**Kick-off: recirculating water chiller**

Laboratories that run lasers, electron microscopes and turbo pumps need a steady supply of cooled water, and many have no building water to cool with. We will build a self-contained chiller that pumps water round one instrument and gives the heat to the room air.

**Cooling**
- Carry 1 kW from the instrument with 20 °C water in a 25 °C room.
- Set point from 8 to 35 °C, held within ±0.5 K for any load from 200 W up, in rooms of 10 to 30 °C.

**Water**
- At least 5 L/min against 0.8 bar. Outlet pressure is set by hand and never exceeds 2 bar, the limit of some instruments.
- At least 7 L of water on board, with the level visible from the front.
- Water with up to 30% glycol. Customers' hoses end in G1/2 male fittings (ISO 228).
- Low water must stop the machine. Lost flow must raise an alarm.

**Cabinet**
- It rolls under a worktop: at most 450 wide, 700 deep and 600 mm high, before hoses are connected.
- One person rolls it. Two people lift it when drained, so 40 kg dry at most.
- It stands on a 10° slope.
- A 12 mm test finger reaches neither moving parts nor mains.

**Supply and care**
- 230 V, 50 Hz through an IEC 60320 C14 inlet, 5 A at most.
- The user cleans the air path monthly with no more than a screwdriver, and changes the water every three months.

**Making it**
- 400 a year, sold at a middle price.
- We are a sheet-metal equipment builder. This volume won't pay for injection moulds or large press tools, and final assembly is by hand.

The designer's answer:

The water has to be colder than the room, so a radiator and fan can't do the job. I need a refrigeration circuit. I size it for 1.2 kW, because the pump also warms the water.

**Holding ±0.5 K with a compressor that dislikes stopping**

The obvious control is to switch the compressor on and off. After a stop it needs about three minutes before it may restart against its own pressure. In that time 1 kW warms 8 L by 1000 × 180 / (8 × 4190) = 5.4 K. Even 200 W gives 1.1 K. So the compressor runs on, and a solenoid valve sends hot gas past the condenser into the evaporator whenever the water is too cold. The share of open time sets the cooling. The gas enters through a 3 mm orifice, as wide as the valve's seat.

For expansion I take a capillary, 1.5 mm in bore and about 1.87 m long. It has nothing to adjust or wear, but it goes on feeding liquid while the hot-gas valve is open, so with warm water the cooling doesn't fall to zero. I return to that below. A suction accumulator, 48 by 125, keeps the displaced liquid out of the compressor.

The evaporator could be a brazed plate exchanger, which is smaller. Its narrow passages would sit in a loop filled with customers' water, and ice could split it if the flow stopped. I choose a coil of 9.52 mm stainless tube in the tank, where ice can grow outward. Five oval turns, 105 in radius with 110 mm straights, give 5 × (2π × 105 + 220) = 4.4 m and 0.13 m². At 1.2 kW that is about 9 kW/m².

The condenser must shed about 1.2 kW plus the compressor's 0.5 kW. I estimate 460 m³/h through filter and fins, which warms the air by 1700 / (0.128 × 1.2 × 1005) = 11 K. The core has 130 aluminium fins at 2 mm pitch on eight copper hairpins. A 200 mm fan draws the air through it. The high side is designed for 25 bar. In an expanded hairpin that makes 2.5 × 8.19 / (2 × 0.78) = 13 MPa, against about 33 MPa allowed in soft copper at 90 °C. A switch cuts out at 18 bar.

**Stacking it under a worktop**

With everything on one floor, the compressor's 180 mm foot beside the tank's 300 mm rim needs 480 mm, over the 450 limit. One behind the other, fan and condenser end 229 mm from the front, and compressor (220) and tank (398) take that to 847 mm against 700. A tall, narrow tank would fit, but any leak would then run among the motors. So I build two storeys. The base, of 2 mm steel with its top at 72, carries condenser, fan, compressor and pump. A deck at 336 carries the tank on the left and the electrics on the right, with an aluminium partition between them. The raised tank keeps the pump flooded.

Under the tank lies a drip tray with its own outlet. The tank's overflow pipe has its mouth 442 mm above the floor and ends over that outlet, so overfilling leaves at the rear and stays away from the wiring.

Covers, deck and partition are 1.2 mm aluminium, as steel would put the machine almost 8 kg over its limit. Each side panel has a toe under the base's ledge, so a pull on its grip goes straight into the base. I set 220 N for each grip: 38 kg dry gives 186 N, and the rest covers water left in the tank. But IEC 61010-1 asks for four times the weight, so grips, welds and toes must be strengthened to hold 4 × 220 = 880 N each.

**The water loop**

I buy a magnetic-drive turbine pump, 20 L/min open and 1.5 bar shut off, which has no shaft seal to leak. Its shut-off pressure is the ceiling for the instrument, so no relief valve is needed. A brass needle valve returns part of the flow to the tank. It opens fully in three turns of a 1 mm thread, and its stem has a stop at each end. The main passages are 10 mm in bore, in 13 mm hose.

The tank is 1.2 mm stainless steel 304, folded and TIG welded. Its rim is one flat 2.5 mm frame, so the gasket's seat has no joint. A float switch trips at about 421, above the coil's top at 416. A sight tube stands behind the column's window, which runs from 368.5 to 441.5; 8 L stand at 435.

**What 400 a year allows**

Panels, deck and brackets are punched or laser cut, then folded. Louvres, tapped collars and tie bridges come from small standard tools, so forms stay low and clear of the bends. Tubes are bent with radii of at least 1.5 diameters in copper and 3 in stainless, and torch brazed. Ports, nipples and neck are turned. With no moulds, the fill cap is turned from acetal and the sensor hatch is cut from 5 mm acetal sheet. The drip tray is vacuum formed in ABS with 10° of draft. Gaskets and foam are cut on steel-rule dies. Compressor, pump, fan, solenoid valve, sensors, castors and hoses are bought.

**Order of assembly**

Tank, lid with coil, condenser and panels are made up first. Condenser, fan, castors, compressor and pump go on the base, then deck, tray, tank and lid. The last lines are brazed while everything is open. The circuit is leak tested, evacuated and charged with about 185 g of R134a, to be trimmed on the first unit, and the cold parts are lagged. Hatch, rear panel, electrics, column and hoses follow, then hood, inner cover, filter and side panels.

**Against the memo**

- 1 kW at 20 °C: to be tested. I estimate 1.3 kW before the pump's heat.
- 8 to 35 °C: to be tested. The controls are laid out for 5 to 40 °C. The highest load it can hold at 8 °C in a 30 °C room must be worked out, as colder suction gas is thinner and carries less heat.
- ±0.5 K from 200 W up: missed. At 20 °C water and a 25 °C room I expect the cooling to fall to 160 W, half of which the pump's heat takes up, so 200 W should hold there. In a 10 °C room the least load rises to about 550 W, and warmer water raises it too. Below that the compressor cycles and the water swings. This is the price of the capillary. A second solenoid valve, in the liquid line, must shut while hot gas flows; whether the suction pressure then holds in a cold room is to be tested.
- 5 L/min at 0.8 bar: to be tested. On a straight pump curve, 1.5 × (1 − 5/20) = 1.1 bar, less small losses.
- At most 2 bar: met, 1.5 bar at shut-off. Set by hand: not shown. How far the needle valve lowers the pressure must be worked out, and the outlet needs a gauge to set it by.
- 7 L and a visible level: met, 8 L. The float stops the machine once the level has dropped 14 mm, which is about 1.3 L.
- Glycol: met by choice of material; the loop is stainless, brass, a copper sealing ring, engineering plastics, EPDM and silicone.
- G1/2: met on all four ports.
- Low water and lost flow: to be tested. Low water stops pump and compressor; lost flow only raises the alarm.
- Size: met. Width is 400, or 406 with the brake pedals swung out; depth is 600 from the knob, fully open, to the drain plug; height is 531 over the cap.
- 40 kg dry: not shown yet. The model comes to 38 kg; wiring, refrigerant, the second solenoid valve, about 0.2 kg, the gauge, the stronger grips and the bought core must fit in the 2 kg left, and have to be weighed before release. The compressor alone is 11 kg. In steel, covers, grips, deck and partition would weigh 14.6 kg and the machine 47.6 kg. In aluminium, which costs more, they weigh 5.0 kg: 47.6 − 14.6 + 5.0 = 38.0 kg.
- Rolling and lifting: four braked swivel castors rated 50 kg each, and two grips. Rolling is to be tested; lifting is missed until the grips and their aluminium side panels are shown to hold 880 N each.
- 10° slope: met for tipping; whether the braked nylon wheels slide is to be tested. With the wheels swivelled inward they still stand 130 mm either side of centre. A centre of gravity taken at 250 high moves 44 mm, which leaves 86 for any offset. With the back downhill, a full tank loses water through its overflow and the float stops the machine. Whether it must also run there is to be asked of the buyer; if so, overflow and float must move to the tank's middle.
- Test finger: met with the covers on. Vent slots are 4 mm wide, the louvres open 7.8 mm and the level window is 9 mm wide.
- 230 V, C14 inlet, 5 A: met while running, as the loads add up to 3.2 + 0.6 + 0.3 + 0.1 = 4.2 A. The compressor's start draws more for a moment, so the fuse is a slow 8 A. Whether the start may pass 5 A is a question to the buyer, still open.
- Monthly cleaning: met. Three screws free the right panel and the filter slides out. They turn in clinch nuts, as threads in the 1.2 mm aluminium would soon wear. The screws are at the rear, so the cabinet must be rolled out first. It must also be unplugged, because the mains terminals lie behind that panel. Someone will forget the plug, so an inner cover on three screws closes off the electrical bay and the back of the power switch, and stays on while the filter is out. It steps in behind the grip, and a wing closes each end of the step, where 14 mm at the front and 16 mm at the rear would let the test finger in. The widest way in is now the 10.8 mm under the hood's top.
- Water change: met through the plugged drain port, fed from the bottom of the pump. Its plug takes a 10 mm hex key. Reaching into the tank means taking the hood off.
- No injection moulds or large press tools: missed by the fins, which need a fin press; all else is met. The core must be bought from a coil maker in a stock fin pattern, and its cooling worked out again.
- Middle price: not costed.

The stronger grips, the second solenoid valve, the pressure gauge and the bought core are not in the model that follows. All four hold up its release.

design.py (build123d, millimetres) builds the pieces and their assembly, and ends with product, the parts list, where each made piece names the folder of its shop programs. Its other words: bodies: what moves as one, the first standing still; joins: how the copies of a body hold; joints: a tree, each at 0 in the pose drawn; holds_by: the pair that keeps a setting, or hand, or load; stops: copies that meet at the end of a range; rolls: how it runs on the floor; order: each copy with the way it comes from, and how far; show: about six seconds of the product at work; comes_out: pulls right out; along: threaded on before the wire is fixed; yearly: how many are made in a year; spec: the ratings, loads, sizes and flows of such a product; harnesses: wires and cables with their ends, holds and runs, cut to length; fills: oil, gas, sand, potting or vacuum in a vessel, not drawn. Part 1 of 4:

FILE: design.py
"""Recirculating water chiller, 1.2 kW, R134a, 8 L. Panels and pipes have the cabinet's front left corner on the floor as origin."""
from math import cos, radians, sin, tan

from build123d import *


UP, DOWN, RIGHT, LEFT, BACK, FRONT = (0, 0, 1), (0, 0, -1), (1, 0, 0), (-1, 0, 0), (0, 1, 0), (0, -1, 0)
STANDING, HANGING = (Align.CENTER, Align.CENTER, Align.MIN), (Align.CENTER, Align.CENTER, Align.MAX)

# Cabinet
W, D, SKIRT, TOP = 400, 550, 45, 525
T, BASE_T = 1.2, 2  # sheet, bent at an inside radius of one thickness
RELIEF, BASE_RELIEF, NOTCH = 2.5 * T, 2.5 * BASE_T, 1.5  # corner and bend reliefs
LIP, FLANGE, SEAM, TOE = 10, 20, 24, 15  # flange widths
INSET, SEAM_INSET, TOE_INSET = 12, 16, 10  # their screws and pegs from the bend
PANEL_PLAY = 0.3  # between a side panel and the cover's lip, for the coat
INNER, REAR = 2 * T + 0.8, D - 2 * T  # the chassis lies inside these
FLOOR, DECK, BASE_FRONT = 72, 336, 24  # top of the base, underside of the deck
DECK_TOP = DECK + T
M3_CLEAR, M4_CLEAR, WASHER_T = 3.4, 5, 0.5  # the M4 holes take up the tolerance of the bends
COLLAR_H, BASE_COLLAR = {3: 1.1, 4: 1.3}, 1.5
STANDOFF_HOLE, CLINCH_M4, CLINCH_M6 = 4.2, 5.4, 8.7
COLUMN_W, CHAMFER = 85, 18
KNEE, LEAN = 405, 22
BROW, SLOPE = (TOP - KNEE) * tan(radians(LEAN)), (TOP - KNEE) / cos(radians(LEAN))
HOOD_X = (COLUMN_W + W) / 2
LOUVRE_L, LOUVRE_W, LOUVRE_H, LOUVRE_PITCH = 290, 15, 9, 20
LOUVRES = [(HOOD_X, 0, 69.5 + i * LOUVRE_PITCH) for i in range(13)]
COLUMN_TOE, HOOD_TOE, SIDE_TOE = (10, 75), (95, 390), (120, 385)  # flanges at the base
PEG_D, PEG_L, PEG_HOLE, PEG_SLOT = 5, 8, 5.5, 13  # the covers' toes hook on pegs in the base
COLUMN_PEGS, HOOD_PEGS = [[(x, TOE_INSET, SKIRT) for x in pair] for pair in ((20, 65), (120, 365))]
RIGHT_PEGS, LEFT_PEGS = [[(x, y, SKIRT + T) for y in (140, 365)] for x in (W - SEAM_INSET, SEAM_INSET)]
GRIP_Y, GRIP_Z, GRIP_L, GRIP_H, GRIP_DEPTH, GRIP_FLANGE = 317, 497, 400, 26, 20, 12
KEEPER_L, KEEPER_INSET = 360, 3 * T + 1
VENT_Y, VENT_Z, VENT_W, VENT_PITCH, VENT_COUNT, VENT_BAR, VENT_SHORT, VENT_LONG = 253, 149, 4, 7, 36, 6, 50, 63
REAR_VENTS = [((270, 196), (28, 4)), ((356, 372), (5, 1))]  # condenser air, electrical bay
PLATE_X, PLATE_Z, PLATE_SIZE, FILM = 134, 384, (74, 16), 0.5
WHEEL_D, WHEEL_W, AXLE_D = 50, 38, 8
CASTOR_H, CASTOR_PLATE, CASTOR_T, CROWN_Z, TRAIL = FLOOR - BASE_T, (42, 42), 2, 56, 20
CASTORS = [Plane((x, y, 0), x_dir=way, z_dir=UP) for y, way in ((70, RIGHT), (D - 70, LEFT)) for x in (50, W - 50)]
CASTOR_HOLES = [(x, y) for x in (-16, 16) for y in (-16, 16)]
CASTOR_STUDS = [tuple(castor.origin + (*hole, FLOOR)) for hole in CASTOR_HOLES for castor in CASTORS]

# Console: x across, y up the slope, z out of it
CONSOLE = Plane((0, 0, KNEE), x_dir=RIGHT, z_dir=(0, -cos(radians(LEAN)), sin(radians(LEAN))))
BAND_Y, BAND_END, BAND_WAIST = 63, 78, 60
DISPLAY, VIEW, LENS, LENS_T, LCD, LCD_H = (238, BAND_Y), (88, 36), (102, 45), 1, (98, 46), 8.5
LCD_PINS = [((i - 2) * 2.54, -20) for i in range(5)]
DIGITS = [(-8 + 9.5 * i, 7, 7, 12) for i in range(5)] + [(8 * i, -10, 5.5, 9) for i in range(5)]
STATUS_MARKS = [(x, y, 5, 3.5) for x in (-38, -29) for y in (10, 3, -4, -11)] + [(-22, -2, 0.6, 26), (10, -2.5, 60, 0.6)]  # symbols and dividing lines
KEYS, KEY_D, KEY_TRAVEL = [(x, BAND_Y + y) for x in (335.5, 366) for y in (7.5, -7.5)], 11, 0.3
MEMBRANE, KEY_WINDOW = 0.175, (35, 20)  # the overlay runs unbroken over the keys, and flexes in windows of the hood
KEY_PINS = [(x, y) for x in (-6.25, 6.25) for y in (-2.5, 2.5)]
PCB, STANDOFF = 1.6, 10
DISPLAY_BOARD_AT, DISPLAY_BOARD = (281, BAND_Y), (210, 60)
DISPLAY_POSTS = [(x, BAND_Y + y) for x in (182, 322, 380) for y in (-24, 24)]
SWITCH_AT, SWITCH_RIM, SWITCH_CUT, SWITCH_TILT, SWITCH_DEPTH, SWITCH_TABS = (372.5, 0, 363), (28, 17), (25, 14), 9, 16, (0, 9)

# Condenser and fan
CORE_X, CORE_L, CORE_Z = 215, 260, (FLOOR + DECK) / 2
CORE_FRONT, CORE_BACK, FIN_Y = 60, 160, 92
FIN_T, FIN_PITCH, FIN_COUNT, FIN_SIZE, FIN_HOLE = 0.15, 2, 130, (52, 250), 9.7
HAIRPIN_TUBE, EXPANDED = (9.52, 0.8), (8.19, 9.75)  # (outside, wall) as laced; (bore, outside) once the bullet has passed
TUBE_PITCH, TUBE_END, SOCKET = 30, 7, 7
TUBES = [((-1) ** i * TUBE_PITCH * cos(radians(30)) / 2, (7.5 - i) * TUBE_PITCH / 2) for i in range(16)]
FAN_D, FAN_CIRCLE = 200, 250
FAN_BOLTS = [tuple(place.position)[:2] for place in PolarLocations(FAN_CIRCLE / 2, 4, 45)]
FAN_AT = (CORE_X, CORE_BACK + T, CORE_Z)
FILTER, FILTER_T, FILTER_Y, RAIL_L, RAIL_W, RAIL_H = (305, 260), 12, 51, 200, 15.4, 10
FILTER_X = COLUMN_W + 1 + FILTER[0] / 2

# Refrigerant circuit: tubes as (outside, wall)
TUBE_38, TUBE_516, TUBE_14, CAPILLARY = (9.52, 0.75), (7.94, 0.75), (6.35, 0.75), (2.5, 0.5)
LINE_R, BRAZE_PLAY, LANE_X, BAY_Y, LOOP_Y, LOOP_Z = 16, 0.1, 382, 510, 320, (255, 109)
POT_X, POT_Y, POT, MOUNT_H, FOOT_T = 245, 365, (170, 220, 186), 16, 3
POT_FEET = [(POT_X + x, POT_Y + y) for x in (-75, 75) for y in (-95, 95)]
DISCHARGE, PROCESS, SUCTION, POT_LEAD = (345, 415, 205), (345, 370, 215), (190, BAY_Y, 190), (345, 310, 200)
HOT_TEE, LIQUID_TEE, TEE_ARM = (240, BAY_Y, 180), (LANE_X, 190, CORE_Z + TUBES[-1][1]), 13
SOLENOID_L, ACCUMULATOR_L, ACCUMULATOR_D, DRIER_L, DRIER_D, DRIER_Y, LIQUID_Y = 110, 125, 48, 80, 19, 426, 526
CLIP_T, CLIP_W, CLIP_REACH, LINE_REACH, PILLAR_D, PILLAR_L = 1.2, 10, 17, 14, 7.1, 16
CUT_OUT_L, ACCESS_BRANCH = 60, (20, 5)  # the low-pressure switch stands in the charging tee, on the shell's suction pressure
LOW_CUT_OUT = (PROCESS[0] - SOCKET + ACCESS_BRANCH[0], PROCESS[1], PROCESS[2] + ACCESS_BRANCH[1])
COIL_X, COIL_Y, COIL_Z, COIL_R, COIL_STRAIGHT, COIL_PITCH, COIL_TURNS = 148, 279, 411, 105, 110, 11, 5  # an oval of 0.14 m2, fed from above
RISER_X, RISER_REACH, RISER_TOP, RISER_R = COIL_X + COIL_R, 125, 496, 30
COIL_OUT, COIL_IN = (RISER_X, COIL_Y - RISER_REACH, RISER_TOP), (RISER_X, COIL_Y + RISER_REACH, RISER_TOP)
INJECTOR_D, INJECTOR_TOP, INJECTOR_ROOM, INJECTOR_SOCKET, INJECTOR_BORES = 22, 13, 10, 6, (9.6, 5, 6.5)
ORIFICE = 3  # as wide as the valve's seat: the hot gas brings the coil close to the water's temperature
CAPILLARY_R, CAPILLARY_PITCH, CAPILLARY_TURNS, CAPILLARY_BEND = 25, 3, 10.5, 10  # 1.87 m passes 8.8 g/s from 50 to 7 deg C
CAPILLARY_Y, CAPILLARY_Z, INJECTOR_Z = 320, 471.2, RISER_TOP + INJECTOR_ROOM / 2
CAPILLARY_LEAD = [(RISER_X, y, z) for y, z in ((COIL_IN[1] - 1, INJECTOR_Z), (370, INJECTOR_Z), (370, CAPILLARY_Z), (CAPILLARY_Y, CAPILLARY_Z))]
DRIER_X, DRIER_Z = RISER_X + 2 * CAPILLARY_R, CAPILLARY_Z + CAPILLARY_TURNS * CAPILLARY_PITCH
SOLENOID_Z, ACCUMULATOR_Z = HOT_TEE[2] + TEE_ARM - SOCKET, SUCTION[2] - SOCKET
POST_X, POST_Y, SOLENOID_HOLES = (222, 252), BAY_Y + 9, [(-6, SOLENOID_L / 2 + z) for z in (-8, 8)]
CORE_IN, CORE_OUT = [(FIN_Y + y, CORE_Z + z) for y, z in (TUBES[0], TUBES[-1])]
CORE_MOUTH, TEE_STOP = CORE_X + CORE_L / 2 + TUBE_END, TEE_ARM - SOCKET
DISCHARGE_LINE = [(DISCHARGE[0] - SOCKET, *DISCHARGE[1:]), (LANE_X, *DISCHARGE[1:]), (LANE_X, DISCHARGE[1], LOOP_Z[0]), *[(LANE_X, LOOP_Y, z) for z in LOOP_Z],
                  (LANE_X, BAY_Y, LOOP_Z[1]), (*HOT_TEE[:2], LOOP_Z[1]), (*HOT_TEE[:2], HOT_TEE[2] - TEE_STOP)]
FEED_LINE = [(HOT_TEE[0] + TEE_STOP, *HOT_TEE[1:]), (LANE_X, *HOT_TEE[1:]), (LANE_X, BAY_Y, CORE_IN[1]), (LANE_X, *CORE_IN), (CORE_MOUTH - SOCKET, *CORE_IN)]
OUTLET_LINE = [(CORE_MOUTH - SOCKET, *CORE_OUT), (LANE_X, *CORE_OUT), (LANE_X, LIQUID_TEE[1] - TEE_STOP, CORE_OUT[1])]
LIQUID_LINE = [(LANE_X, LIQUID_TEE[1] + TEE_STOP, CORE_OUT[1]), (LANE_X, LIQUID_Y, CORE_OUT[1]), (DRIER_X, LIQUID_Y, CORE_OUT[1]),
               (DRIER_X, LIQUID_Y, DRIER_Z), (DRIER_X, DRIER_Y + DRIER_L - SOCKET, DRIER_Z)]
HOT_GAS_LINE = [(*HOT_TEE[:2], SOLENOID_Z + SOLENOID_L - SOCKET), (*HOT_TEE[:2], 400), (RISER_X, BAY_Y, 440), (RISER_X, BAY_Y, INJECTOR_Z),
                (RISER_X, COIL_IN[1] + INJECTOR_D / 2 - INJECTOR_SOCKET, INJECTOR_Z)]
SUCTION_DROP = 195  # the line passes beside the hatch, and turns down at this x
ELBOW, SUCTION_WAY = Vector(COIL_OUT) + (0, 0, LINE_R), (Vector(SUCTION_DROP, BAY_Y) - Vector(COIL_OUT[:2])).normalized()
SUCTION_LOOP = [(SUCTION_DROP, ELBOW.Z), (SUCTION_DROP, 460), (45, 460), (45, 408), (SUCTION[0], 408), (SUCTION[0], ACCUMULATOR_Z + ACCUMULATOR_L - SOCKET)]
SUCTION_LINE = [tuple(ELBOW + SUCTION_WAY * LINE_R), *[(x, BAY_Y, z) for x, z in SUCTION_LOOP]]
FEED_CLIPS, LIQUID_CLIPS = [(LANE_X, y, CORE_IN[1]) for y in (180, 450)], [(LANE_X, y, CORE_OUT[1]) for y in (230, 480)]

# Tank and drip tray
TRAY, TRAY_T, TRAY_H, TRAY_DRAFT, TRAY_BOSS = (302, 430), 2, 10, 10, 5
TRAY_FLOOR = DECK_TOP + TRAY_T
TANK_X0, TANK_X1, TANK_Y0, TANK_Y1, TANK_Z, RIM_Z = 26, 290, 98, 460, TRAY_FLOOR + 7, 460  # 8 L stand at 435, in the level window
STANDPIPE, OVERFLOW_Z, VORTEX_PLATE = (16, 1), 442, (44, 60, 15)
TANK_X, TANK_Y, TANK_W, TANK_L = (TANK_X0 + TANK_X1) / 2, (TANK_Y0 + TANK_Y1) / 2, TANK_X1 - TANK_X0, TANK_Y1 - TANK_Y0
RIM, RIM_T, RIM_INSET, TANK_FOOT, FOAM = 18, 2.5, 11, 30, 6
GASKET, SQUEEZED, SPACER_D = 3, 2, 8  # closed-cell EPDM; the lid is screwed down on spacers in it
LID_Z, SUNK = RIM_Z + SQUEEZED, (GASKET - SQUEEZED) / 2
LID_TOP = LID_Z + T
HATCH_AT, HATCH, HATCH_OPENING, HATCH_T = (149, 260), (124, 152), (92, 120), 5
HATCH_Z = LID_TOP + SQUEEZED
HATCH_TOP = HATCH_Z + HATCH_T
HATCH_SCREWS = [(x, y) for x in (-54, 54) for y in (-68, 0, 68)]
PROBE, LIMIT, FLOAT, SENSOR_H = (120, 250), (150, 285), (155, 220), 16
FLOAT_DEPTH, FLOAT_TRAVEL = 62, 8  # the float drops at a level of 421, with the coil still covered
CAP, CAP_D, CAP_H = (135, 145), 46, 5
NECK_D, NECK_BORE, NECK_H, NECK_THREAD, NECK_PITCH, NECK_DEPTH = 42, 34, TOP - T - SQUEEZED - LID_TOP, 36, 2, 14
NECK_FLANGE, FILL_HOLE = (54, NECK_H - 3), 43  # a seal between flange and hood keeps spills out of the cabinet
CAP_RELIEF, CAP_BOSS, CAP_VENT = (33, -4), (40, 4), 2

# Level window and bypass valve; the valve's z runs out of the column's face
COLUMN_X, LEVEL_Z, LEVEL_SLOT, LEVEL_RIM = COLUMN_W / 2, 405, (73, 9), (78, 14)
VALVE_Z, VALVE_TILT, VALVE_LIFT = 299, 15, 3
VALVE = Plane((COLUMN_X, 0, VALVE_Z), x_dir=(sin(radians(VALVE_TILT)), 0, cos(radians(VALVE_TILT))), z_dir=FRONT)
RING_D, RING_H, KNOB_D, KNOB_Z, KNOB_H, KNOB_BORE, KNOB_SCREW = 25, 4, 17, 4.6, 14, 7, 3.5
VALVE_AF, VALVE_END, NOSE_D, STEM_THREAD, FINE, SHANK_D, GLAND_D, SEAT_D = 24, -44, 18, 12, 1, 6, 10, 6
NOSE_RELIEF = (16.5, 2 - T)
KEY_PIN_D, KEY_PIN_L, KEY_PIN_R, KEY_PIN_DEPTH = 2, 6, 11, 5  # in a notch of the column, it keeps the body from turning
TAPPED_Z, STOP_Z, GLAND_Z, O_RING_Z, REAMED_Z, SIDE_PORT_Z, SEAT_Z = -10, -14, -17, -22.5, -29, -35, -40

# Water lines: hoses as (bore, outside)
HOSE_13, HOSE_8, TAIL, PUSH_ON = (13, 19), (8, 14), 28, 20
NIPPLE_COLLAR, NIPPLE_SPIGOT = 2, 3  # the large nipple ends flush with the tank's inside
G12, G12_PITCH, G12_DRILL, G12_DEPTH, G12_DRILLED = 20.955, 1.814, 19.1, 16, 20  # ISO 228 G1/2
PORT_AF, PORT_H, PORT_THREAD, PORT_PITCH, PORT_SHANK, PORT_RELIEF = 27, 24, 20, 1.5, 10, (17.6, -3)
PORT_FACE, PORT_CHAMFER, PORT_MOUTH = 26.5, (31.5, PORT_H - 1.45), 0.3  # the hexagon falls at 30 degrees from the sealing face; the thread's mouth is broken
LOCK_SCREWS = [(24, -14), (24, 14)]
PUMP_X, PUMP_Y, PUMP_AXIS, PUMP_HEAD, PUMP_FOOT, PUMP_FOOT_T = 75, 425, 55, -65, (112, 70), 2
PUMP_HOLES = [(x, y) for x in (-49, 49) for y in (-25, 25)]
PUMP_STUDS = [(PUMP_X + x, PUMP_Y + y, FLOOR) for x, y in PUMP_HOLES]
PUMP_IN, PUMP_OUT = (PUMP_X, PUMP_Y + PUMP_HEAD - 15, FLOOR + PUMP_AXIS), (COLUMN_X, PUMP_Y + PUMP_HEAD, 180)
PUMP_DRAIN = (*PUMP_IN[:2], PUMP_IN[2] - 34)
WATER_TEE, WATER_TEE_ARM = (*PUMP_OUT[:2], VALVE_Z), 10
METER, METER_D, METER_L, METER_BOSS = (COLUMN_X, 454, VALVE_Z), 28, 30, (14, 22)
TANK_OUT, TRAY_OUT, TANK_RETURN = (PUMP_X, 245, TANK_Z), (140, 370, DECK_TOP), (140, TANK_Y1 + T, 370)
SIGHT_LOW, SIGHT_HIGH = [(COLUMN_X, TANK_Y0 - T, LEVEL_Z + z) for z in (-47, 42)]
SPILL_BEND = VALVE.from_local_coords((90, 0, SIDE_PORT_Z))
TANK_SPILL = (SPILL_BEND.X, TANK_Y0 - T, SPILL_BEND.Z)
PORTS = [(x, D - T, z) for x, z in ((COLUMN_X, VALVE_Z), TANK_RETURN[::2], (TRAY_OUT[0], 240), (TRAY_OUT[0], PUMP_DRAIN[2]))]  # outlet, return, overflow, drain

# Electrical bay
WALL_X, WALL_Y, WALL_TOP = 314, 75, 522
COVER_POSTS, COVER_POST_L, COVER_STEP = [(88, 505), (125, 385), (393, 420)], 75, (110, 461)  # the inner cover steps in behind the grip
COVER_X = WALL_X + COVER_POST_L + 2 * T
BEHIND_GRIP = W - 2 * T - PANEL_PLAY - GRIP_DEPTH - 1
BOARD = Plane((WALL_X + STANDOFF, 190, 480), x_dir=BACK, z_dir=RIGHT)
CONTROL_BOARD, CONTROL_POSTS = (190, 100), [(x, y) for x in (6, 134, 184) for y in (-6, -74)] + [(65, -74)]
LOAD_TERMINALS, MAINS_TERMINAL = (24, 54, 84, 114), 160  # fan, compressor, pump, hot-gas valve
INLET_AT, INLET_CUT, INLET_SCREWS = (356, D - T, 440), (27.5, 32), (-20, 20)  # IEC 60320 C14
INLET_PINS = [(-7, 3), (7, 3), (0, 7)]
DISPLAY_WIRES = {"+5V": "red", "GND": "black", "CS": "white", "WR": "yellow", "DATA": "orange", "KEYS": "violet"}
EARTH_STUDS, HOOD_STUD, EARTH_RING = [(WALL_X, y, 420) for y in (470, 500)], (355, 440, TOP - T), 0.8  # supply, hood
LOAD_STUDS = [(360, BOARD.origin.Y + x + 10, DECK) for x in LOAD_TERMINALS]
EARTH_SEATS = [*[((x + T, y, z), RIGHT) for x, y, z in EARTH_STUDS], *[((x, y, z + T), UP) for x, y, z in LOAD_STUDS], ((*HOOD_STUD[:2], HOOD_STUD[2] - 1), DOWN)]
GROMMET_HOLE, GROMMET_BORE = 10, 5.5  # it grips the loads' cables under their terminals
DECK_GROMMETS = [(x, y, DECK_TOP) for x, y in (*[(333, BOARD.origin.Y + x) for x in LOAD_TERMINALS], (345, 175), (356, 194), (100, 525))]
WALL_GROMMETS = [(WALL_X + T, y, 506) for y in (200, 225, 250, 275)]
MAINS_TIES, PUMP_TIES, SOLENOID_TIE = [(372, y, DECK_TOP) for y in (400, 269, 120)], [(x, 420, DECK_TOP) for x in (150, 260)], (348, 400, DECK_TOP)
FAN_TIE, DISPLAY_TIE, BRIDGE_L, BRIDGE_W, BRIDGE_H = (255, 214, DECK_TOP), (WALL_X + T, 125, 440), 20, 5, 3

# M4 screws: the way that the heads face, and where they bear
CORE_FLANGES = [CORE_X + side * (CORE_L / 2 + INSET) for side in (-1, 1)]
SCREWS = {
    "core foot": (DOWN, [(x, y, FLOOR - BASE_T) for x in CORE_FLANGES for y in (105, 145)]),
    "core top": (UP, [(x, y, DECK_TOP) for x in CORE_FLANGES for y in (115, 145)]),
    "shroud": (BACK, [(x, CORE_BACK + T, CORE_Z + z) for x in CORE_FLANGES for z in (-95, 95)]),
    "fan": (BACK, [(CORE_X + x, FAN_AT[1] + 3, CORE_Z + z) for x, z in FAN_BOLTS]),
    "rear low": (BACK, [(x, D - T, FLOOR - 13.5) for x in (60, W / 2, W - 60)]),
    "rear deck": (BACK, [(x, D - T, DECK_TOP - INSET) for x in (80, W / 2, W - 80)]),
    "post foot": (UP, [(HOT_TEE[0], POST_Y + INSET, FLOOR + T)]),
    "post top": (UP, [(HOT_TEE[0], POST_Y + INSET, DECK_TOP)]),
    "solenoid": (BACK, [(HOT_TEE[0] + x, POST_Y + T, SOLENOID_Z + z) for x, z in SOLENOID_HOLES]),
    "feed clips": (DOWN, [(x - LINE_REACH, y, DECK_TOP - PILLAR_L - 2 * CLIP_T) for x, y, _ in FEED_CLIPS]),
    "liquid clips": (UP, [(x - LINE_REACH, y, FLOOR - BASE_T + PILLAR_L + 2 * CLIP_T) for x, y, _ in LIQUID_CLIPS]),
    "port locks": (BACK, [(x + across, y + BASE_T, z + up) for x, y, z in PORTS for across, up in LOCK_SCREWS]),
    "tank": (UP, [(TANK_X + x, y, TRAY_FLOOR + T) for y in (TANK_Y0 - 24, TANK_Y1 + 24) for x in (-70, 70)]),
    "lid sides": (UP, [(x, TANK_Y + y, LID_TOP) for x in (TANK_X0 - RIM_INSET, TANK_X1 + RIM_INSET) for y in range(-150, 151, 75)]),
    "lid ends": (UP, [(TANK_X + x, y, LID_TOP) for y in (TANK_Y0 - RIM_INSET, TANK_Y1 + RIM_INSET) for x in (-80, 0, 80)]),
    "wall foot": (UP, [(WALL_X + INSET, y, DECK_TOP + T) for y in (100, 150, 410, 500)]),
    "wall rear": (BACK, [(WALL_X + INSET, D - T, z) for z in (365, 485)]),
    "drier": (LEFT, [(WALL_X - 2 * CLIP_T, DRIER_Y + DRIER_L / 2, DRIER_Z - CLIP_REACH)]),
    "cover posts": (LEFT, [(WALL_X, y, z) for y, z in COVER_POSTS]),
    "inner cover": (RIGHT, [(COVER_X, y, z) for y, z in COVER_POSTS]),
    "column rear": (BACK, [(COLUMN_X, D - T, TOP - SEAM_INSET)]),
    "hood rear": (BACK, [(HOOD_X + x, D - T, TOP - SEAM_INSET) for x in (-115, 115)]),
    "seam": (LEFT, [(COLUMN_W - T, SEAM_INSET, z) for z in (120, 332)] + [(COLUMN_W - T, y, TOP - SEAM_INSET) for y in (90, 300, 510)]),
    "right rear": (BACK, [(W - 14, D, z) for z in (100, 295, 490)]),
    "left rear": (BACK, [(14, D, z) for z in (100, 295, 490)]),
}
TOOTHED = ("fan", "solenoid", "wall rear", "column rear", "right rear", "left rear")  # their washers lock shaken screws, and earth the covers through the coat


# ---------------------------------------------------------------- features

def at(point, way, x_dir=None):
    return Plane(point, x_dir=x_dir, z_dir=way).location


def ahead(point, way, distance):
    return tuple(Vector(point) + Vector(way) * distance)


def seats(*groups, below=0):
    """The screws of these groups, at some depth under their heads."""
    return [at(ahead(point, SCREWS[group][0], -below), SCREWS[group][0]) for group in groups for point in SCREWS[group][1]]


def folded(plane, line, start, end, t=T):
    """A bent strip: the metal lies left of the line, from start to end across the plane."""
    points = [Vector(point) for point in line]
    lefts = [Vector(UP).cross(b - a).normalized() for a, b in zip(points, points[1:])]
    backs = [point + (a + b) * t / (1 + a.dot(b)) for point, a, b in zip(points, lefts[:1] + lefts, lefts + lefts[-1:])]
    with BuildPart() as strip:
        with BuildSketch(plane.offset(-end if plane == Plane.XZ else start)) as section:
            Polygon(*points, *backs[::-1], align=None)
            for point, back, a, b in zip(points[1:], backs[1:], lefts, lefts[1:]):
                for corner, radius in zip((point, back), (2 * t, t) if a.cross(b).Z > 0 else (t, 2 * t)):
                    fillet(section.vertices().sort_by_distance(corner)[0], radius)
        extrude(amount=end - start, dir=plane.z_dir)
    return strip.part


def block(x, y, z):
    with BuildPart() as box:
        with Locations((min(x), min(y), min(z))):
            Box(*(abs(b - a) for a, b in (x, y, z)), align=Align.MIN)
    return box.part


def pierce(places, d=M4_CLEAR, t=T):
    with Locations(*places):
        Cylinder(d / 2, t, align=HANGING, mode=Mode.SUBTRACT)


def tapped_collars(places, d=4, t=T):
    length = t + (COLLAR_H[d] if t == T else BASE_COLLAR)
    with Locations(*places):
        Cylinder((d + t) / 2, length, align=HANGING)
    pierce(places, d, length)


def tie_bars(points, way, across):
    """Two holes leave a bar for a cable tie."""
    pierce([at(ahead(point, across, side * M4_CLEAR), way) for point in points for side in (-1, 1)])


def tie_bridges(points):
    """Straps lanced down from the deck, for cable ties under the tray."""
    with BuildPart(mode=Mode.PRIVATE) as form:
        with BuildSketch(Plane.XZ):
            Trapezoid(BRIDGE_L, BRIDGE_H, 45, rotation=180, align=(Align.CENTER, Align.MIN))
        extrude(amount=BRIDGE_W / 2, both=True)
    for drop, mode in ((T, Mode.ADD), (0, Mode.SUBTRACT)):
        add([Pos(ahead(point, DOWN, drop)) * form.part for point in points], mode=mode)


def turned(*profile):
    """A solid of revolution from (diameter, z)."""
    with BuildPart() as part:
        with BuildSketch(Plane.XZ):
            Polygon(*[(d / 2, z) for d, z in profile], align=None)
        revolve(axis=Axis.Z)
    return part.part


def ring(bore, d, start, end):
    return turned((bore, start), (d, start), (d, end), (bore, end))


def hexagon(af, start, end):
    with BuildPart() as part:
        with BuildSketch(Plane.XY.offset(start)):
            RegularPolygon(af / 2, 6, major_radius=False, rotation=30)
        extrude(amount=end - start)
    return part.part


def tail(hose, root, way=1):
    """The outside of a barbed hose tail, from root to tip."""
    d = hose[0]
    return [(d, root), (d, root + way * (TAIL - 6)), (d + 1, root + way * (TAIL - 6)), (d + 1, root + way * (TAIL - 5)), (d - 0.4, root + way * TAIL)]


def waterway(hose):
    return 10 if hose == HOSE_13 else 6


def barb(hose):
    return turned((waterway(hose), 0), *tail(hose, 0), (waterway(hose), TAIL))


def pipe(points, d, wall, radius=LINE_R):
    with BuildPart() as part:
        with BuildLine():
            FilletPolyline(*points, radius=radius) if len(points) > 2 else Line(*points)
        with BuildSketch(Plane(points[0], z_dir=Vector(points[1]) - Vector(points[0]))):
            Circle(d / 2)
            Circle(d / 2 - wall, mode=Mode.SUBTRACT)
        sweep()
    return part.part


def wound(start, heading, toward, radius, pitch, turns, d, wall):
    """Turns of tube that leave start along heading, in halves."""
    with BuildPart() as half:
        with BuildLine():
            Helix(pitch, pitch / 2, radius)
        with BuildSketch(Plane.XZ), Locations((radius, 0)):
            Circle(d / 2)
            Circle(d / 2 - wall, mode=Mode.SUBTRACT)
        sweep(is_frenet=True)
    axis = at(ahead(start, toward, radius), Vector(heading).cross(Vector(toward)), -Vector(toward))
    return [axis * Pos(0, 0, i * pitch / 2) * Rot(0, 0, 180 * i) * half.part for i in range(int(2 * turns))]


def socket(point, way, tube):
    """The bore that takes a brazed tube."""
    pierce([at(point, way)], tube[0] + BRAZE_PLAY, SOCKET)


# ---------------------------------------------------------------- cabinet
# The cut edges of base and covers are brushed to a 0.2 break at the bench, before any coat; they are drawn square

def make_base():
    left, right, low, front = INNER, W - INNER, SKIRT + T, BASE_FRONT + BASE_RELIEF
    hem = low + BASE_RELIEF
    with BuildPart() as base:
        add(folded(Plane.XZ, [(right, hem), (right, FLOOR), (left, FLOOR), (left, hem)], front, REAR - BASE_RELIEF, BASE_T))
        add(folded(Plane.XZ, [(right - SEAM, low), (right, low), (right, FLOOR), (left, FLOOR), (left, low), (left + SEAM, low)], *SIDE_TOE, BASE_T))
        add(folded(Plane.YZ, [(REAR, hem), (REAR, FLOOR), (front, FLOOR)], left + BASE_RELIEF, right - BASE_RELIEF, BASE_T))
        add(folded(Plane.YZ, [(CORE_FRONT, FLOOR), (BASE_FRONT, FLOOR), (BASE_FRONT, SKIRT), (INNER, SKIRT)],
                   left + BASE_RELIEF, right - BASE_RELIEF, BASE_T))
        pierce(seats("core foot"), t=BASE_T)
        pierce(CASTOR_STUDS + PUMP_STUDS, 4, BASE_T)
        pierce([(x, y, FLOOR) for x, y in POT_FEET], CLINCH_M6, BASE_T)
        pierce([(x - LINE_REACH, y, FLOOR) for x, y, _ in LIQUID_CLIPS], PILLAR_D, BASE_T)
        pierce(COLUMN_PEGS + HOOD_PEGS + [at(peg, DOWN) for peg in RIGHT_PEGS + LEFT_PEGS], PEG_D, BASE_T)
        tapped_collars(seats("rear low", "post foot", below=T), t=BASE_T)
    return base.part


def toe(span):
    """Turns the foot of a front sheet in, to stand on the base's ledge."""
    add(block((span[0] - NOTCH, span[1] + NOTCH), (0, T), (SKIRT, SKIRT + RELIEF)), mode=Mode.SUBTRACT)
    add(folded(Plane.YZ, [(0, SKIRT + LIP), (0, SKIRT), (TOE, SKIRT)], *span))


def louvre():
    """The room that a louvre tool pushes in: cut along the top, hinged at the bottom."""
    with BuildPart() as form:
        with BuildSketch(Plane.YZ):
            Polygon((0, -LOUVRE_W / 2), (LOUVRE_H, LOUVRE_W / 2), (0, LOUVRE_W / 2), align=None)
        extrude(amount=LOUVRE_L / 2, both=True)
        with BuildSketch():
            Trapezoid(LOUVRE_L, LOUVRE_H, 45, align=(Align.CENTER, Align.MIN))
        extrude(amount=LOUVRE_W, both=True, mode=Mode.INTERSECT)
    return form.part


def make_hood():
    left, right = COLUMN_W + RELIEF, W - RELIEF
    across_slope = Plane(CONSOLE.origin, x_dir=RIGHT, z_dir=CONSOLE.y_dir)
    with BuildPart() as hood:
        add(folded(Plane.YZ, [(REAR - RELIEF, TOP), (BROW, TOP), (0, KNEE), (0, SKIRT)], left, right))
        add(folded(Plane.YZ, [(REAR, TOP - SEAM), (REAR, TOP), (REAR - LIP, TOP)], left, W - LIP))
        add(block((COLUMN_W, left), (0, T), (SKIRT, FLOOR + 1 - NOTCH)))
        lip = [(left, 0), (W, 0), (W, LIP)]  # the side panel tucks in behind it
        add(folded(Plane.XY, lip, SKIRT, KNEE - 2.2))
        add(folded(across_slope, lip, 2.2, SLOPE - RELIEF))
        add(folded(Plane.XZ, [(W, TOP - LIP), (W, TOP), (left, TOP)], BROW + RELIEF, REAR - RELIEF))
        with BuildSketch(Plane.YZ.offset(W)), Locations((BROW, TOP)):  # mitre
            Rectangle(3 * LIP, 0.4, rotation=-45 - LEAN / 2)
        extrude(amount=-T, mode=Mode.SUBTRACT)
        add(folded(Plane.XY, [(COLUMN_W, SEAM), (COLUMN_W, 0), (right, 0)], FLOOR + 1, KNEE - 2.2))
        add(folded(Plane.XZ, [(right, TOP), (COLUMN_W, TOP), (COLUMN_W, TOP - SEAM)], BROW + LIP, REAR - RELIEF))
        add(folded(across_slope, [(COLUMN_W, LIP), (COLUMN_W, 0), (right, 0)], LIP, SLOPE - RELIEF))
        toe(HOOD_TOE)
        with Locations(*[(x, T, z) for x, _, z in LOUVRES]):
            add(louvre())
        with Locations(*LOUVRES):
            add(louvre(), mode=Mode.SUBTRACT)
        with BuildSketch(CONSOLE):
            with Locations(DISPLAY):
                Rectangle(VIEW[0] + 2, VIEW[1] + 2)
            with Locations(*[(x, BAND_Y) for x, _ in KEYS[::2]]):
                SlotOverall(*KEY_WINDOW, rotation=90)
            with Locations(*DISPLAY_POSTS):
                Circle(STANDOFF_HOLE / 2)
        extrude(amount=-T, mode=Mode.SUBTRACT)
        with Locations(at(SWITCH_AT, FRONT, UP)):
            Box(*SWITCH_CUT, T, align=HANGING, mode=Mode.SUBTRACT)
        pierce([(*CAP, TOP)], FILL_HOLE)
        pierce([at(peg, DOWN) for peg in HOOD_PEGS], PEG_HOLE)
        tapped_collars(seats("seam", "hood rear", below=T))
    return hood.part


def make_column():
    right, shoulder, stop = COLUMN_W - RELIEF, TOP - CHAMFER, 4.5
    across_chamfer = Plane((0, 0, shoulder), x_dir=RIGHT, z_dir=(0, 1, 1))
    with BuildPart() as column:
        add(folded(Plane.YZ, [(REAR - RELIEF, TOP), (CHAMFER, TOP), (0, shoulder), (0, SKIRT)], RELIEF, right))
        add(folded(Plane.YZ, [(CORE_FRONT, TOP), (CHAMFER, TOP), (2, shoulder + 2)], right, COLUMN_W - T - 0.4))
        add(folded(Plane.YZ, [(REAR, TOP - SEAM), (REAR, TOP), (REAR - LIP, TOP)], LIP, right))
        add(block((right, COLUMN_W), (0, T), (SKIRT, FLOOR + 1 - NOTCH)))
        lip = [(0, LIP), (0, 0), (right, 0)]
        add(folded(Plane.XY, lip, SKIRT, shoulder - stop))
        toe(COLUMN_TOE)
        add(folded(across_chamfer, lip, stop, CHAMFER * 2 ** 0.5 - stop))
        add(folded(Plane.XZ, [(right, TOP), (0, TOP), (0, TOP - LIP)], CHAMFER + stop, REAR - RELIEF))
        add(folded(Plane.XZ, [(COLUMN_W, TOP - SEAM), (COLUMN_W, TOP), (LIP, TOP)], CORE_FRONT + NOTCH, REAR - RELIEF))
        add(folded(Plane.XY, [(LIP, 0), (COLUMN_W, 0), (COLUMN_W, CORE_FRONT - 0.5)], FLOOR + 1, shoulder - 2))  # cheek
        with BuildSketch(Plane.YZ.offset(COLUMN_W)):
            Polygon((RELIEF, shoulder - 2), (CORE_FRONT - 0.5, shoulder - 2), (CORE_FRONT - 0.5, TOP), (CHAMFER, TOP), (RELIEF, shoulder + RELIEF), align=None)
        extrude(amount=-T)
        with BuildSketch(Plane.XZ), Locations((COLUMN_X, LEVEL_Z)):
            SlotOverall(*LEVEL_SLOT, rotation=90)
        extrude(amount=-T, mode=Mode.SUBTRACT)
        pierce([VALVE.location], NOSE_D + 0.5)
        with Locations(VALVE * Pos(0, KEY_PIN_R - 1)):
            Box(KEY_PIN_D + 0.3, KEY_PIN_D + 2.6, T, align=HANGING, mode=Mode.SUBTRACT)
        pierce([at(peg, DOWN) for peg in COLUMN_PEGS], PEG_HOLE)
        pierce(seats("seam"))
        pierce(seats("column rear", below=T), CLINCH_M4)
    return column.part


def side_panel(front_edge):
    """A right-hand panel with this front edge, from the top down."""
    face = W - T - PANEL_PLAY
    with BuildPart() as panel:
        with BuildSketch(Plane.YZ.offset(face)):
            Polygon((INNER, SKIRT), (D - LIP, SKIRT), (D - LIP, TOP - INNER), *front_edge, align=None)
            with Locations((GRIP_Y, GRIP_Z)):
                Rectangle(GRIP_L, GRIP_H, mode=Mode.SUBTRACT)
            for kind, length in enumerate((VENT_SHORT, VENT_LONG)):  # two short and two long slots in turn
                columns = [VENT_Y + i * VENT_PITCH for i in range(VENT_COUNT) if i // 2 % 2 == kind]
                with Locations(*[(y, VENT_Z + row * (VENT_BAR + length) / 2) for y in columns for row in (-1, 1)]):
                    SlotOverall(length, VENT_W, rotation=90, mode=Mode.SUBTRACT)
        extrude(amount=-T)
        add(folded(Plane.XY, [(face, D - LIP), (face, D), (face - FLANGE, D)], SKIRT, TOP - INNER))
        add(block((face - T, face), (SIDE_TOE[0] - NOTCH, SIDE_TOE[1] + NOTCH), (SKIRT, SKIRT + RELIEF)), mode=Mode.SUBTRACT)
        add(folded(Plane.XZ, [(face - FLANGE, SKIRT), (face, SKIRT), (face, SKIRT + LIP)], *SIDE_TOE))
        with BuildSketch(Plane.XY.offset(SKIRT)), Locations(*[(x, y - 3) for x, y, _ in RIGHT_PEGS]):
            SlotOverall(PEG_SLOT, PEG_HOLE, rotation=90)
        extrude(amount=T, mode=Mode.SUBTRACT)
        pierce(seats("right rear"))
    return panel.part


def make_right_panel():
    return side_panel([(BROW + INNER * tan(radians(45 - LEAN / 2)), TOP - INNER), (INNER, KNEE - INNER * tan(radians(LEAN / 2)))])


def make_left_panel():
    return side_panel([(CHAMFER + 1, TOP - INNER), (INNER, TOP - CHAMFER - 1)]).mirror(Plane.YZ.offset(W / 2))


def make_grip():
    """A pocket behind the side panel, whose inner face is z = 0."""
    x, y, deep = GRIP_L / 2 + T, GRIP_H / 2 + T, GRIP_DEPTH
    wide = GRIP_H / 2 + GRIP_FLANGE
    with BuildPart() as grip:
        add(folded(Plane.YZ, [(wide, T), (y, T), (y, deep), (-y, deep), (-y, T), (-wide, T)], -x, x))
        add(folded(Plane.XZ, [(x + RELIEF, 0.3), (x + RELIEF, deep), (-x - RELIEF, deep), (-x - RELIEF, 0.3)], RELIEF - y, y - RELIEF))
    return grip.part


def make_keeper():
    """With the lip of the top it makes a slot for the side panel's upper edge."""
    return folded(Plane.XZ, [(0, -LIP), (0, 0), (-TOE, 0)], -KEEPER_L / 2, KEEPER_L / 2)


def make_rear_panel():
    left, right, face = INNER, W - INNER, D - T
    with BuildPart() as panel:
        add(block((left + RELIEF, right - RELIEF), (REAR, face), (SKIRT, TOP - T)))
        add(folded(Plane.XY, [(right, face - TOE), (right, face), (left, face), (left, face - TOE)], FLOOR + 1, TOP - 2 * RELIEF))
        with BuildSketch(Plane.XZ.offset(-REAR)):
            for centre, count in REAR_VENTS:
                with Locations(centre), GridLocations(VENT_PITCH, VENT_SHORT + VENT_BAR, *count):
                    SlotOverall(VENT_SHORT, VENT_W, rotation=90)
        extrude(amount=-T, mode=Mode.SUBTRACT)
        with Locations(at(INLET_AT, BACK, UP)):
            Box(*INLET_CUT, T, align=HANGING, mode=Mode.SUBTRACT)
        pierce([at(port, BACK) for port in PORTS], PORT_THREAD + 0.5)
        pierce(seats("rear low", "rear deck", "wall rear", "column rear", "hood rear"))
        pierce(seats("right rear", below=T), CLINCH_M4)  # undone every month
        tapped_collars(seats("left rear", below=T) + seats("port locks", below=BASE_T))
        tapped_collars([at(ahead(INLET_AT, UP, z), BACK) for z in INLET_SCREWS], 3)
    return panel.part


def make_deck():
    left, right, top = INNER, W - INNER, DECK_TOP
    with BuildPart() as deck:
        add(folded(Plane.XZ, [(right, top - TOE), (right, top), (left, top), (left, top - TOE)], CORE_FRONT + 2, REAR - FLANGE))
        add(folded(Plane.YZ, [(REAR, top - FLANGE), (REAR, top), (CORE_FRONT + 2, top)], left + RELIEF, right - RELIEF))
        add(folded(Plane.YZ, [(CORE_BACK, top), (RELIEF, top), (RELIEF, top - INSET)], COLUMN_W + LIP, right - RELIEF))
        with BuildSketch(Plane.XY.offset(DECK)):
            with Locations((DRIER_X, LIQUID_Y - 9)):
                Rectangle(22, 42)
            with Locations(TANK_OUT[:2], TRAY_OUT[:2], SUCTION[:2]):
                Circle(15)
            with Locations(HOT_TEE[:2]):
                Circle(8)
        extrude(amount=T, mode=Mode.SUBTRACT)
        pierce(DECK_GROMMETS, GROMMET_HOLE)
        tie_bars([*MAINS_TIES, SOLENOID_TIE], UP, RIGHT)
        tie_bridges([*PUMP_TIES, FAN_TIE])
        pierce([at(point, DOWN) for point in LOAD_STUDS], 4)
        pierce([(x - LINE_REACH, y, DECK_TOP) for x, y, _ in FEED_CLIPS], PILLAR_D)
        pierce(seats("core top", "post top"))
        tapped_collars(seats("wall foot", "rear deck", below=T) + seats("tank", below=T + TRAY_T))
    return deck.part


def make_partition():
    with BuildPart() as wall:
        add(block((WALL_X, WALL_X + T), (WALL_Y, BAY_Y + 15), (DECK_TOP + RELIEF, WALL_TOP)))
        add(folded(Plane.XY, [(WALL_X + FLANGE, REAR), (WALL_X, REAR), (WALL_X, BAY_Y)], DECK_TOP + RELIEF, TOP - SEAM - RELIEF))
        for span in ((WALL_Y, 165), (395, BAY_Y + 15)):
            add(folded(Plane.XZ, [(WALL_X, DECK_TOP + LIP), (WALL_X, DECK_TOP), (WALL_X + FLANGE, DECK_TOP)], *span))
        pierce([BOARD * Pos(x, y, T - STANDOFF) for x, y in CONTROL_POSTS], STANDOFF_HOLE)
        pierce([at(point, RIGHT) for point in WALL_GROMMETS], GROMMET_HOLE)
        tie_bars([DISPLAY_TIE], RIGHT, UP)
        pierce([at(point, LEFT) for point in EARTH_STUDS], 4)
        pierce(seats("wall foot"))
        pierce(seats("cover posts"), 4.5)
        tapped_collars(seats("wall rear", below=T) + seats("drier", below=2 * CLIP_T))
    return wall.part


def make_inner_cover():
    """Keeps the electrical bay and the back of the power switch shut while the right panel is off."""
    (y, step), low, top = COVER_STEP, DECK_TOP + 0.8, TOP - INSET
    end, front = D - T - TOE - 2, LIP + 2
    with BuildPart() as cover:
        add(folded(Plane.XZ, [(COVER_X, low), (COVER_X, step), (BEHIND_GRIP, step), (BEHIND_GRIP, top)], y, end - RELIEF))
        add(folded(Plane.XY, [(BEHIND_GRIP, end - RELIEF), (BEHIND_GRIP, end - T), (COVER_X, end - T)], step + NOTCH, top))  # closes the step's rear end
        with BuildSketch(Plane.YZ.offset(COVER_X)):
            Polygon((front, low), (y, low), (y, step - 2 * RELIEF), (y - RELIEF, step - 2 * RELIEF), (y - RELIEF, top),
                    (front + (top - KNEE) * tan(radians(LEAN)), top), (front, KNEE), align=None)
        extrude(amount=-T)
        pierce(seats("inner cover"))
    return cover.part


def make_cover_wing():
    """Closes the front end of the inner cover's step, for which the cover's own blank has no sheet left."""
    (y, step), x = COVER_STEP, COVER_X - T
    return folded(Plane.XY, [(x, y - TOE), (x, y - 0.5), (BEHIND_GRIP + 0.5, y - 0.5)], step - 2 * RELIEF, TOP - INSET)


def make_valve_post():
    """Stands between base and deck, and carries the hot-gas valve."""
    left, right = POST_X
    with BuildPart() as post:
        add(folded(Plane.YZ, [(POST_Y + FLANGE, DECK), (POST_Y, DECK), (POST_Y, FLOOR), (POST_Y + FLANGE, FLOOR)], left + RELIEF, right))
        add(folded(Plane.XY, [(left, POST_Y + TOE), (left, POST_Y), (right, POST_Y)], FLOOR + RELIEF, DECK - RELIEF))
        pierce(seats("post foot", "solenoid"))
        tapped_collars(seats("post top", below=T))
    return post.part


def make_filter_rail():
    y = RAIL_W / 2
    return folded(Plane.YZ, [(-y, RAIL_H), (-y, 0), (y, 0), (y, RAIL_H)], -RAIL_L / 2, RAIL_L / 2)


def make_air_filter():
    with BuildPart() as frame:
        with BuildSketch():
            Rectangle(*FILTER)
            with GridLocations(73, 82, 4, 3):  # the mesh in these fields is left out
                Rectangle(70, 79, mode=Mode.SUBTRACT)
        extrude(amount=FILTER_T / 2, both=True)
    return frame.part


def make_castor_plate():
    with BuildPart() as plate:
        add(Pos(0, 0, CASTOR_H - CASTOR_T) * pad(CASTOR_PLATE, CASTOR_T, CASTOR_HOLES))
        add(Pos(0, 0, CROWN_Z) * turned((0, -5), (20, -5), (20, -3.1), (8, -3.1), (8, 0), (30, 0), (30, CASTOR_H - CROWN_Z), (0, CASTOR_H - CROWN_Z)))  # races and king pin
    return plate.part


def make_castor_fork():
    axle = (TRAIL, WHEEL_D / 2)
    with BuildPart() as fork:
        with BuildSketch(Plane.YZ):
            Polygon((TRAIL - 7, axle[1]), (TRAIL + 7, axle[1]), (TRAIL, CROWN_Z), (-15, CROWN_Z), align=None)
            with Locations(axle):
                Circle(7)
        extrude(amount=WHEEL_W / 2 + 3, both=True)
        Box(WHEEL_W + 1, 2 * WHEEL_D, CROWN_Z - 3, align=STANDING, mode=Mode.SUBTRACT)
        pierce([(0, 0, CROWN_Z)], 8.2, 3)
        with Locations(at((0, *axle), RIGHT)):
            Cylinder(AXLE_D / 2, WHEEL_W + 2)
        with Locations((WHEEL_W / 2 + 3, TRAIL, axle[1] + 6)):
            Box(10, 44, 3, align=(Align.MIN, Align.CENTER, Align.MIN))
    return fork.part


def make_castor_wheel():
    with BuildPart() as wheel:
        Cylinder(WHEEL_D / 2, WHEEL_W)
        fillet(wheel.edges().filter_by(GeomType.CIRCLE), 3)
        Hole(AXLE_D / 2 + 0.1)
    return wheel.part


# ---------------------------------------------------------------- console and trim

def make_overlay():
    x = (W - COLUMN_W) / 2 - RELIEF
    with BuildPart() as overlay:
        with BuildSketch():
            with BuildLine(Pos(HOOD_X, BAND_Y)):
                for side in (-1, 1):
                    ThreePointArc((-x, side * BAND_END / 2), (0, side * BAND_WAIST / 2), (x, side * BAND_END / 2))
                    Line((side * x, -BAND_END / 2), (side * x, BAND_END / 2))
            make_face()
            with Locations(DISPLAY):
                Rectangle(*VIEW, mode=Mode.SUBTRACT)
        extrude(amount=MEMBRANE)
    return overlay.part


def pad(size, t, holes=(), d=M4_CLEAR):
    with BuildPart() as part:
        with BuildSketch():
            RectangleRounded(*size, 1)
        extrude(amount=t)
        if holes:
            pierce([(x, y, t) for x, y in holes], d, t)
    return part.part


def make_lens():
    return pad(LENS, LENS_T)


def make_nameplate():
    return pad(PLATE_SIZE, FILM)


def make_level_rim():
    with BuildPart() as rim:
        with BuildSketch():
            SlotOverall(*LEVEL_RIM)
            SlotOverall(*LEVEL_SLOT, mode=Mode.SUBTRACT)
        extrude(amount=LENS_T)
    return rim.part


def make_display_board():
    with BuildPart() as board:
        with BuildSketch(), Locations(DISPLAY_BOARD_AT):
            Rectangle(*DISPLAY_BOARD)
        extrude(amount=PCB)
        with Locations(*DISPLAY_POSTS):
            Hole(1.6)
        with Locations(*KEYS), Locations(*KEY_PINS):
            Hole(0.65)
        with Locations(DISPLAY), Locations(*LCD_PINS):
            Hole(0.5)
    return board.part


def make_control_board():
    with BuildPart() as board:
        Box(*CONTROL_BOARD, PCB, align=(Align.MIN, Align.MAX, Align.MIN))
        with Locations(*CONTROL_POSTS):
            Hole(1.6)
    return board.part


def make_display_light():
    """The backlight, and the segments through which it shines."""
    with BuildPart() as light:
        Box(*LCD, LCD_H - 1, align=STANDING)
        with BuildSketch(Plane.XY.offset(LCD_H - 1)):
            for x, y, w, h in DIGITS:
                with Locations((x, y)):
                    with GridLocations(0, h / 2 - 0.5, 1, 3):
                        Rectangle(w - 2.6, 1)
                    with GridLocations(w - 1, h / 2 - 0.5, 2, 2):
                        Rectangle(1, h / 2 - 1.2)
            for x, y, w, h in STATUS_MARKS:
                with Locations((x, y)):
                    Rectangle(w, h)
        extrude(amount=1.1)
        with Locations(*LCD_PINS):
            Box(0.6, 0.6, 3, align=HANGING)
    return light.part


def make_display_glass():
    with BuildPart() as glass:
        with Locations((0, 0, LCD_H)):
            Box(*LCD, 1, align=HANGING)
        add(make_display_light(), mode=Mode.SUBTRACT)
    return glass.part


def make_key_switch():
    with BuildPart() as body:
        Box(12, 12, 3.5, align=STANDING)
        pierce([(0, 0, 3.5)], 7, 1 + KEY_TRAVEL)
        with Locations(*[(x, y, -1) for x, y in KEY_PINS]):
            Box(0.6, 0.9, 4.6)
    return body.part


def make_key():
    return turned((0, 2.5), (6.8, 2.5), (6.8, 5), (KEY_D - 2, 5), (KEY_D - 2, STANDOFF), (0, STANDOFF))


def make_key_top():
    return ring(0, KEY_D, 0, FILM)


def make_switch_housing():
    long, wide = SWITCH_CUT
    with BuildPart() as housing:
        Box(*SWITCH_RIM, 2, align=STANDING)
        fillet(housing.edges().filter_by(Axis.Z), 1)
        chamfer(housing.faces().sort_by(Axis.Z)[-1].edges(), 0.5)
        Box(long - 0.3, wide - 0.3, SWITCH_DEPTH, align=HANGING)
        with BuildSketch(Plane.XZ):  # snap wedges
            Polygon((long / 2 - 0.2, -1), (long / 2 - 0.2, -9), (long / 2 + 0.55, -2.5), align=None)
            mirror(about=Plane.YZ)
        extrude(amount=3, both=True)
        Box(long - 2.3, wide - 1.7, 11, mode=Mode.SUBTRACT)
        with Locations((0, 0, 1)):
            Cylinder(0.65, wide - 0.8, rotation=(90, 0, 0), mode=Mode.SUBTRACT)
        with Locations(*[(x, 0, -SWITCH_DEPTH) for x in SWITCH_TABS]):
            Box(0.8, 6.3, 8, align=HANGING)
    return housing.part


def make_rocker():
    r, wide = SWITCH_CUT[0] / 2 - 1.3, SWITCH_CUT[1]
    rise = 1.5 + r * tan(radians(SWITCH_TILT))
    with BuildPart() as rocker:
        with BuildSketch(Plane.XZ):
            Circle(r)
            Polygon((0, 1.5), (-r, rise), (-r, -2), (r, -2), (r, rise), align=None, mode=Mode.INTERSECT)
        extrude(amount=wide / 2 - 1, both=True)
        Cylinder(0.6, wide - 0.9, rotation=(90, 0, 0))
    return rocker.part


def make_mains_inlet():
    with BuildPart() as inlet:
        with BuildSketch():
            RectangleRounded(31, 36, 2)
            SlotOverall(50, 10)
        extrude(amount=3)
        Box(INLET_CUT[0] - 0.4, INLET_CUT[1] - 0.4, 24, align=HANGING)
        with BuildSketch(Plane.XY.offset(3)):
            Polygon((-12.3, -3.3), (12.3, -3.3), (12.3, 8.3), (7.3, 13.3), (-7.3, 13.3), (-12.3, 8.3), align=None)
        extrude(amount=-16.5, mode=Mode.SUBTRACT)
        with BuildSketch(Plane.XY.offset(3)), Locations((0, -10.2)):  # fuse drawer
            Rectangle(24, 8)
            Rectangle(23, 7, mode=Mode.SUBTRACT)
        extrude(amount=-1.5, mode=Mode.SUBTRACT)
        with Locations(*[(x, y, -14) for x, y in INLET_PINS]):
            Box(2, 4, 15.5, align=STANDING)
            Box(0.8, 6.3, 18, align=HANGING)
        with Locations(*[(x, 0, 3) for x in INLET_SCREWS]):
            CounterSinkHole(M3_CLEAR / 2, 3.36)
    return inlet.part


def make_grommet():
    return turned((GROMMET_BORE, 2), (GROMMET_BORE, -T - 2), (GROMMET_HOLE, -T - 2), (12.5, -T), (GROMMET_HOLE, -T), (GROMMET_HOLE, 0), (14, 0), (13, 2))


# ---------------------------------------------------------------- condenser and fan

def make_fin_pack():
    with BuildPart() as pack:
        with Locations(*[(0, 0, i * FIN_PITCH) for i in range(FIN_COUNT)]):
            Box(*FIN_SIZE, FIN_T, align=STANDING)
        with Locations(*TUBES):
            Cylinder(FIN_HOLE / 2 + FIN_T, (FIN_COUNT - 1) * FIN_PITCH + FIN_T, align=STANDING)
            Hole(FIN_HOLE / 2)
    return pack.part


def end_plate(side):
    """Built as the right one; its front flange keeps warm air from the intake."""
    x = CORE_X + CORE_L / 2
    baffle = W - 4.5 if side > 0 else x + FLANGE
    with BuildPart() as plate:
        add(folded(Plane.XY, [(x + FLANGE, CORE_BACK), (x, CORE_BACK), (x, CORE_FRONT), (baffle, CORE_FRONT)], FLOOR + RELIEF, DECK - RELIEF))
        add(folded(Plane.XZ, [(x + FLANGE, DECK), (x, DECK), (x, FLOOR), (x + FLANGE, FLOOR)], CORE_FRONT + RELIEF, CORE_BACK - RELIEF))
        pierce([at((x, FIN_Y + y, CORE_Z + z), LEFT) for y, z in TUBES], FIN_HOLE)
        tapped_collars([seat for seat in seats("core top", "shroud", below=T) + seats("core foot", below=BASE_T) if seat.position.X > x])
    return plate.part if side > 0 else plate.part.mirror(Plane.YZ.offset(CORE_X))


def make_right_end_plate():
    return end_plate(1)


def make_left_end_plate():
    return end_plate(-1)


HAIRPIN_LEG, RETURN_LEG = CORE_L + TUBE_END + 4, 16
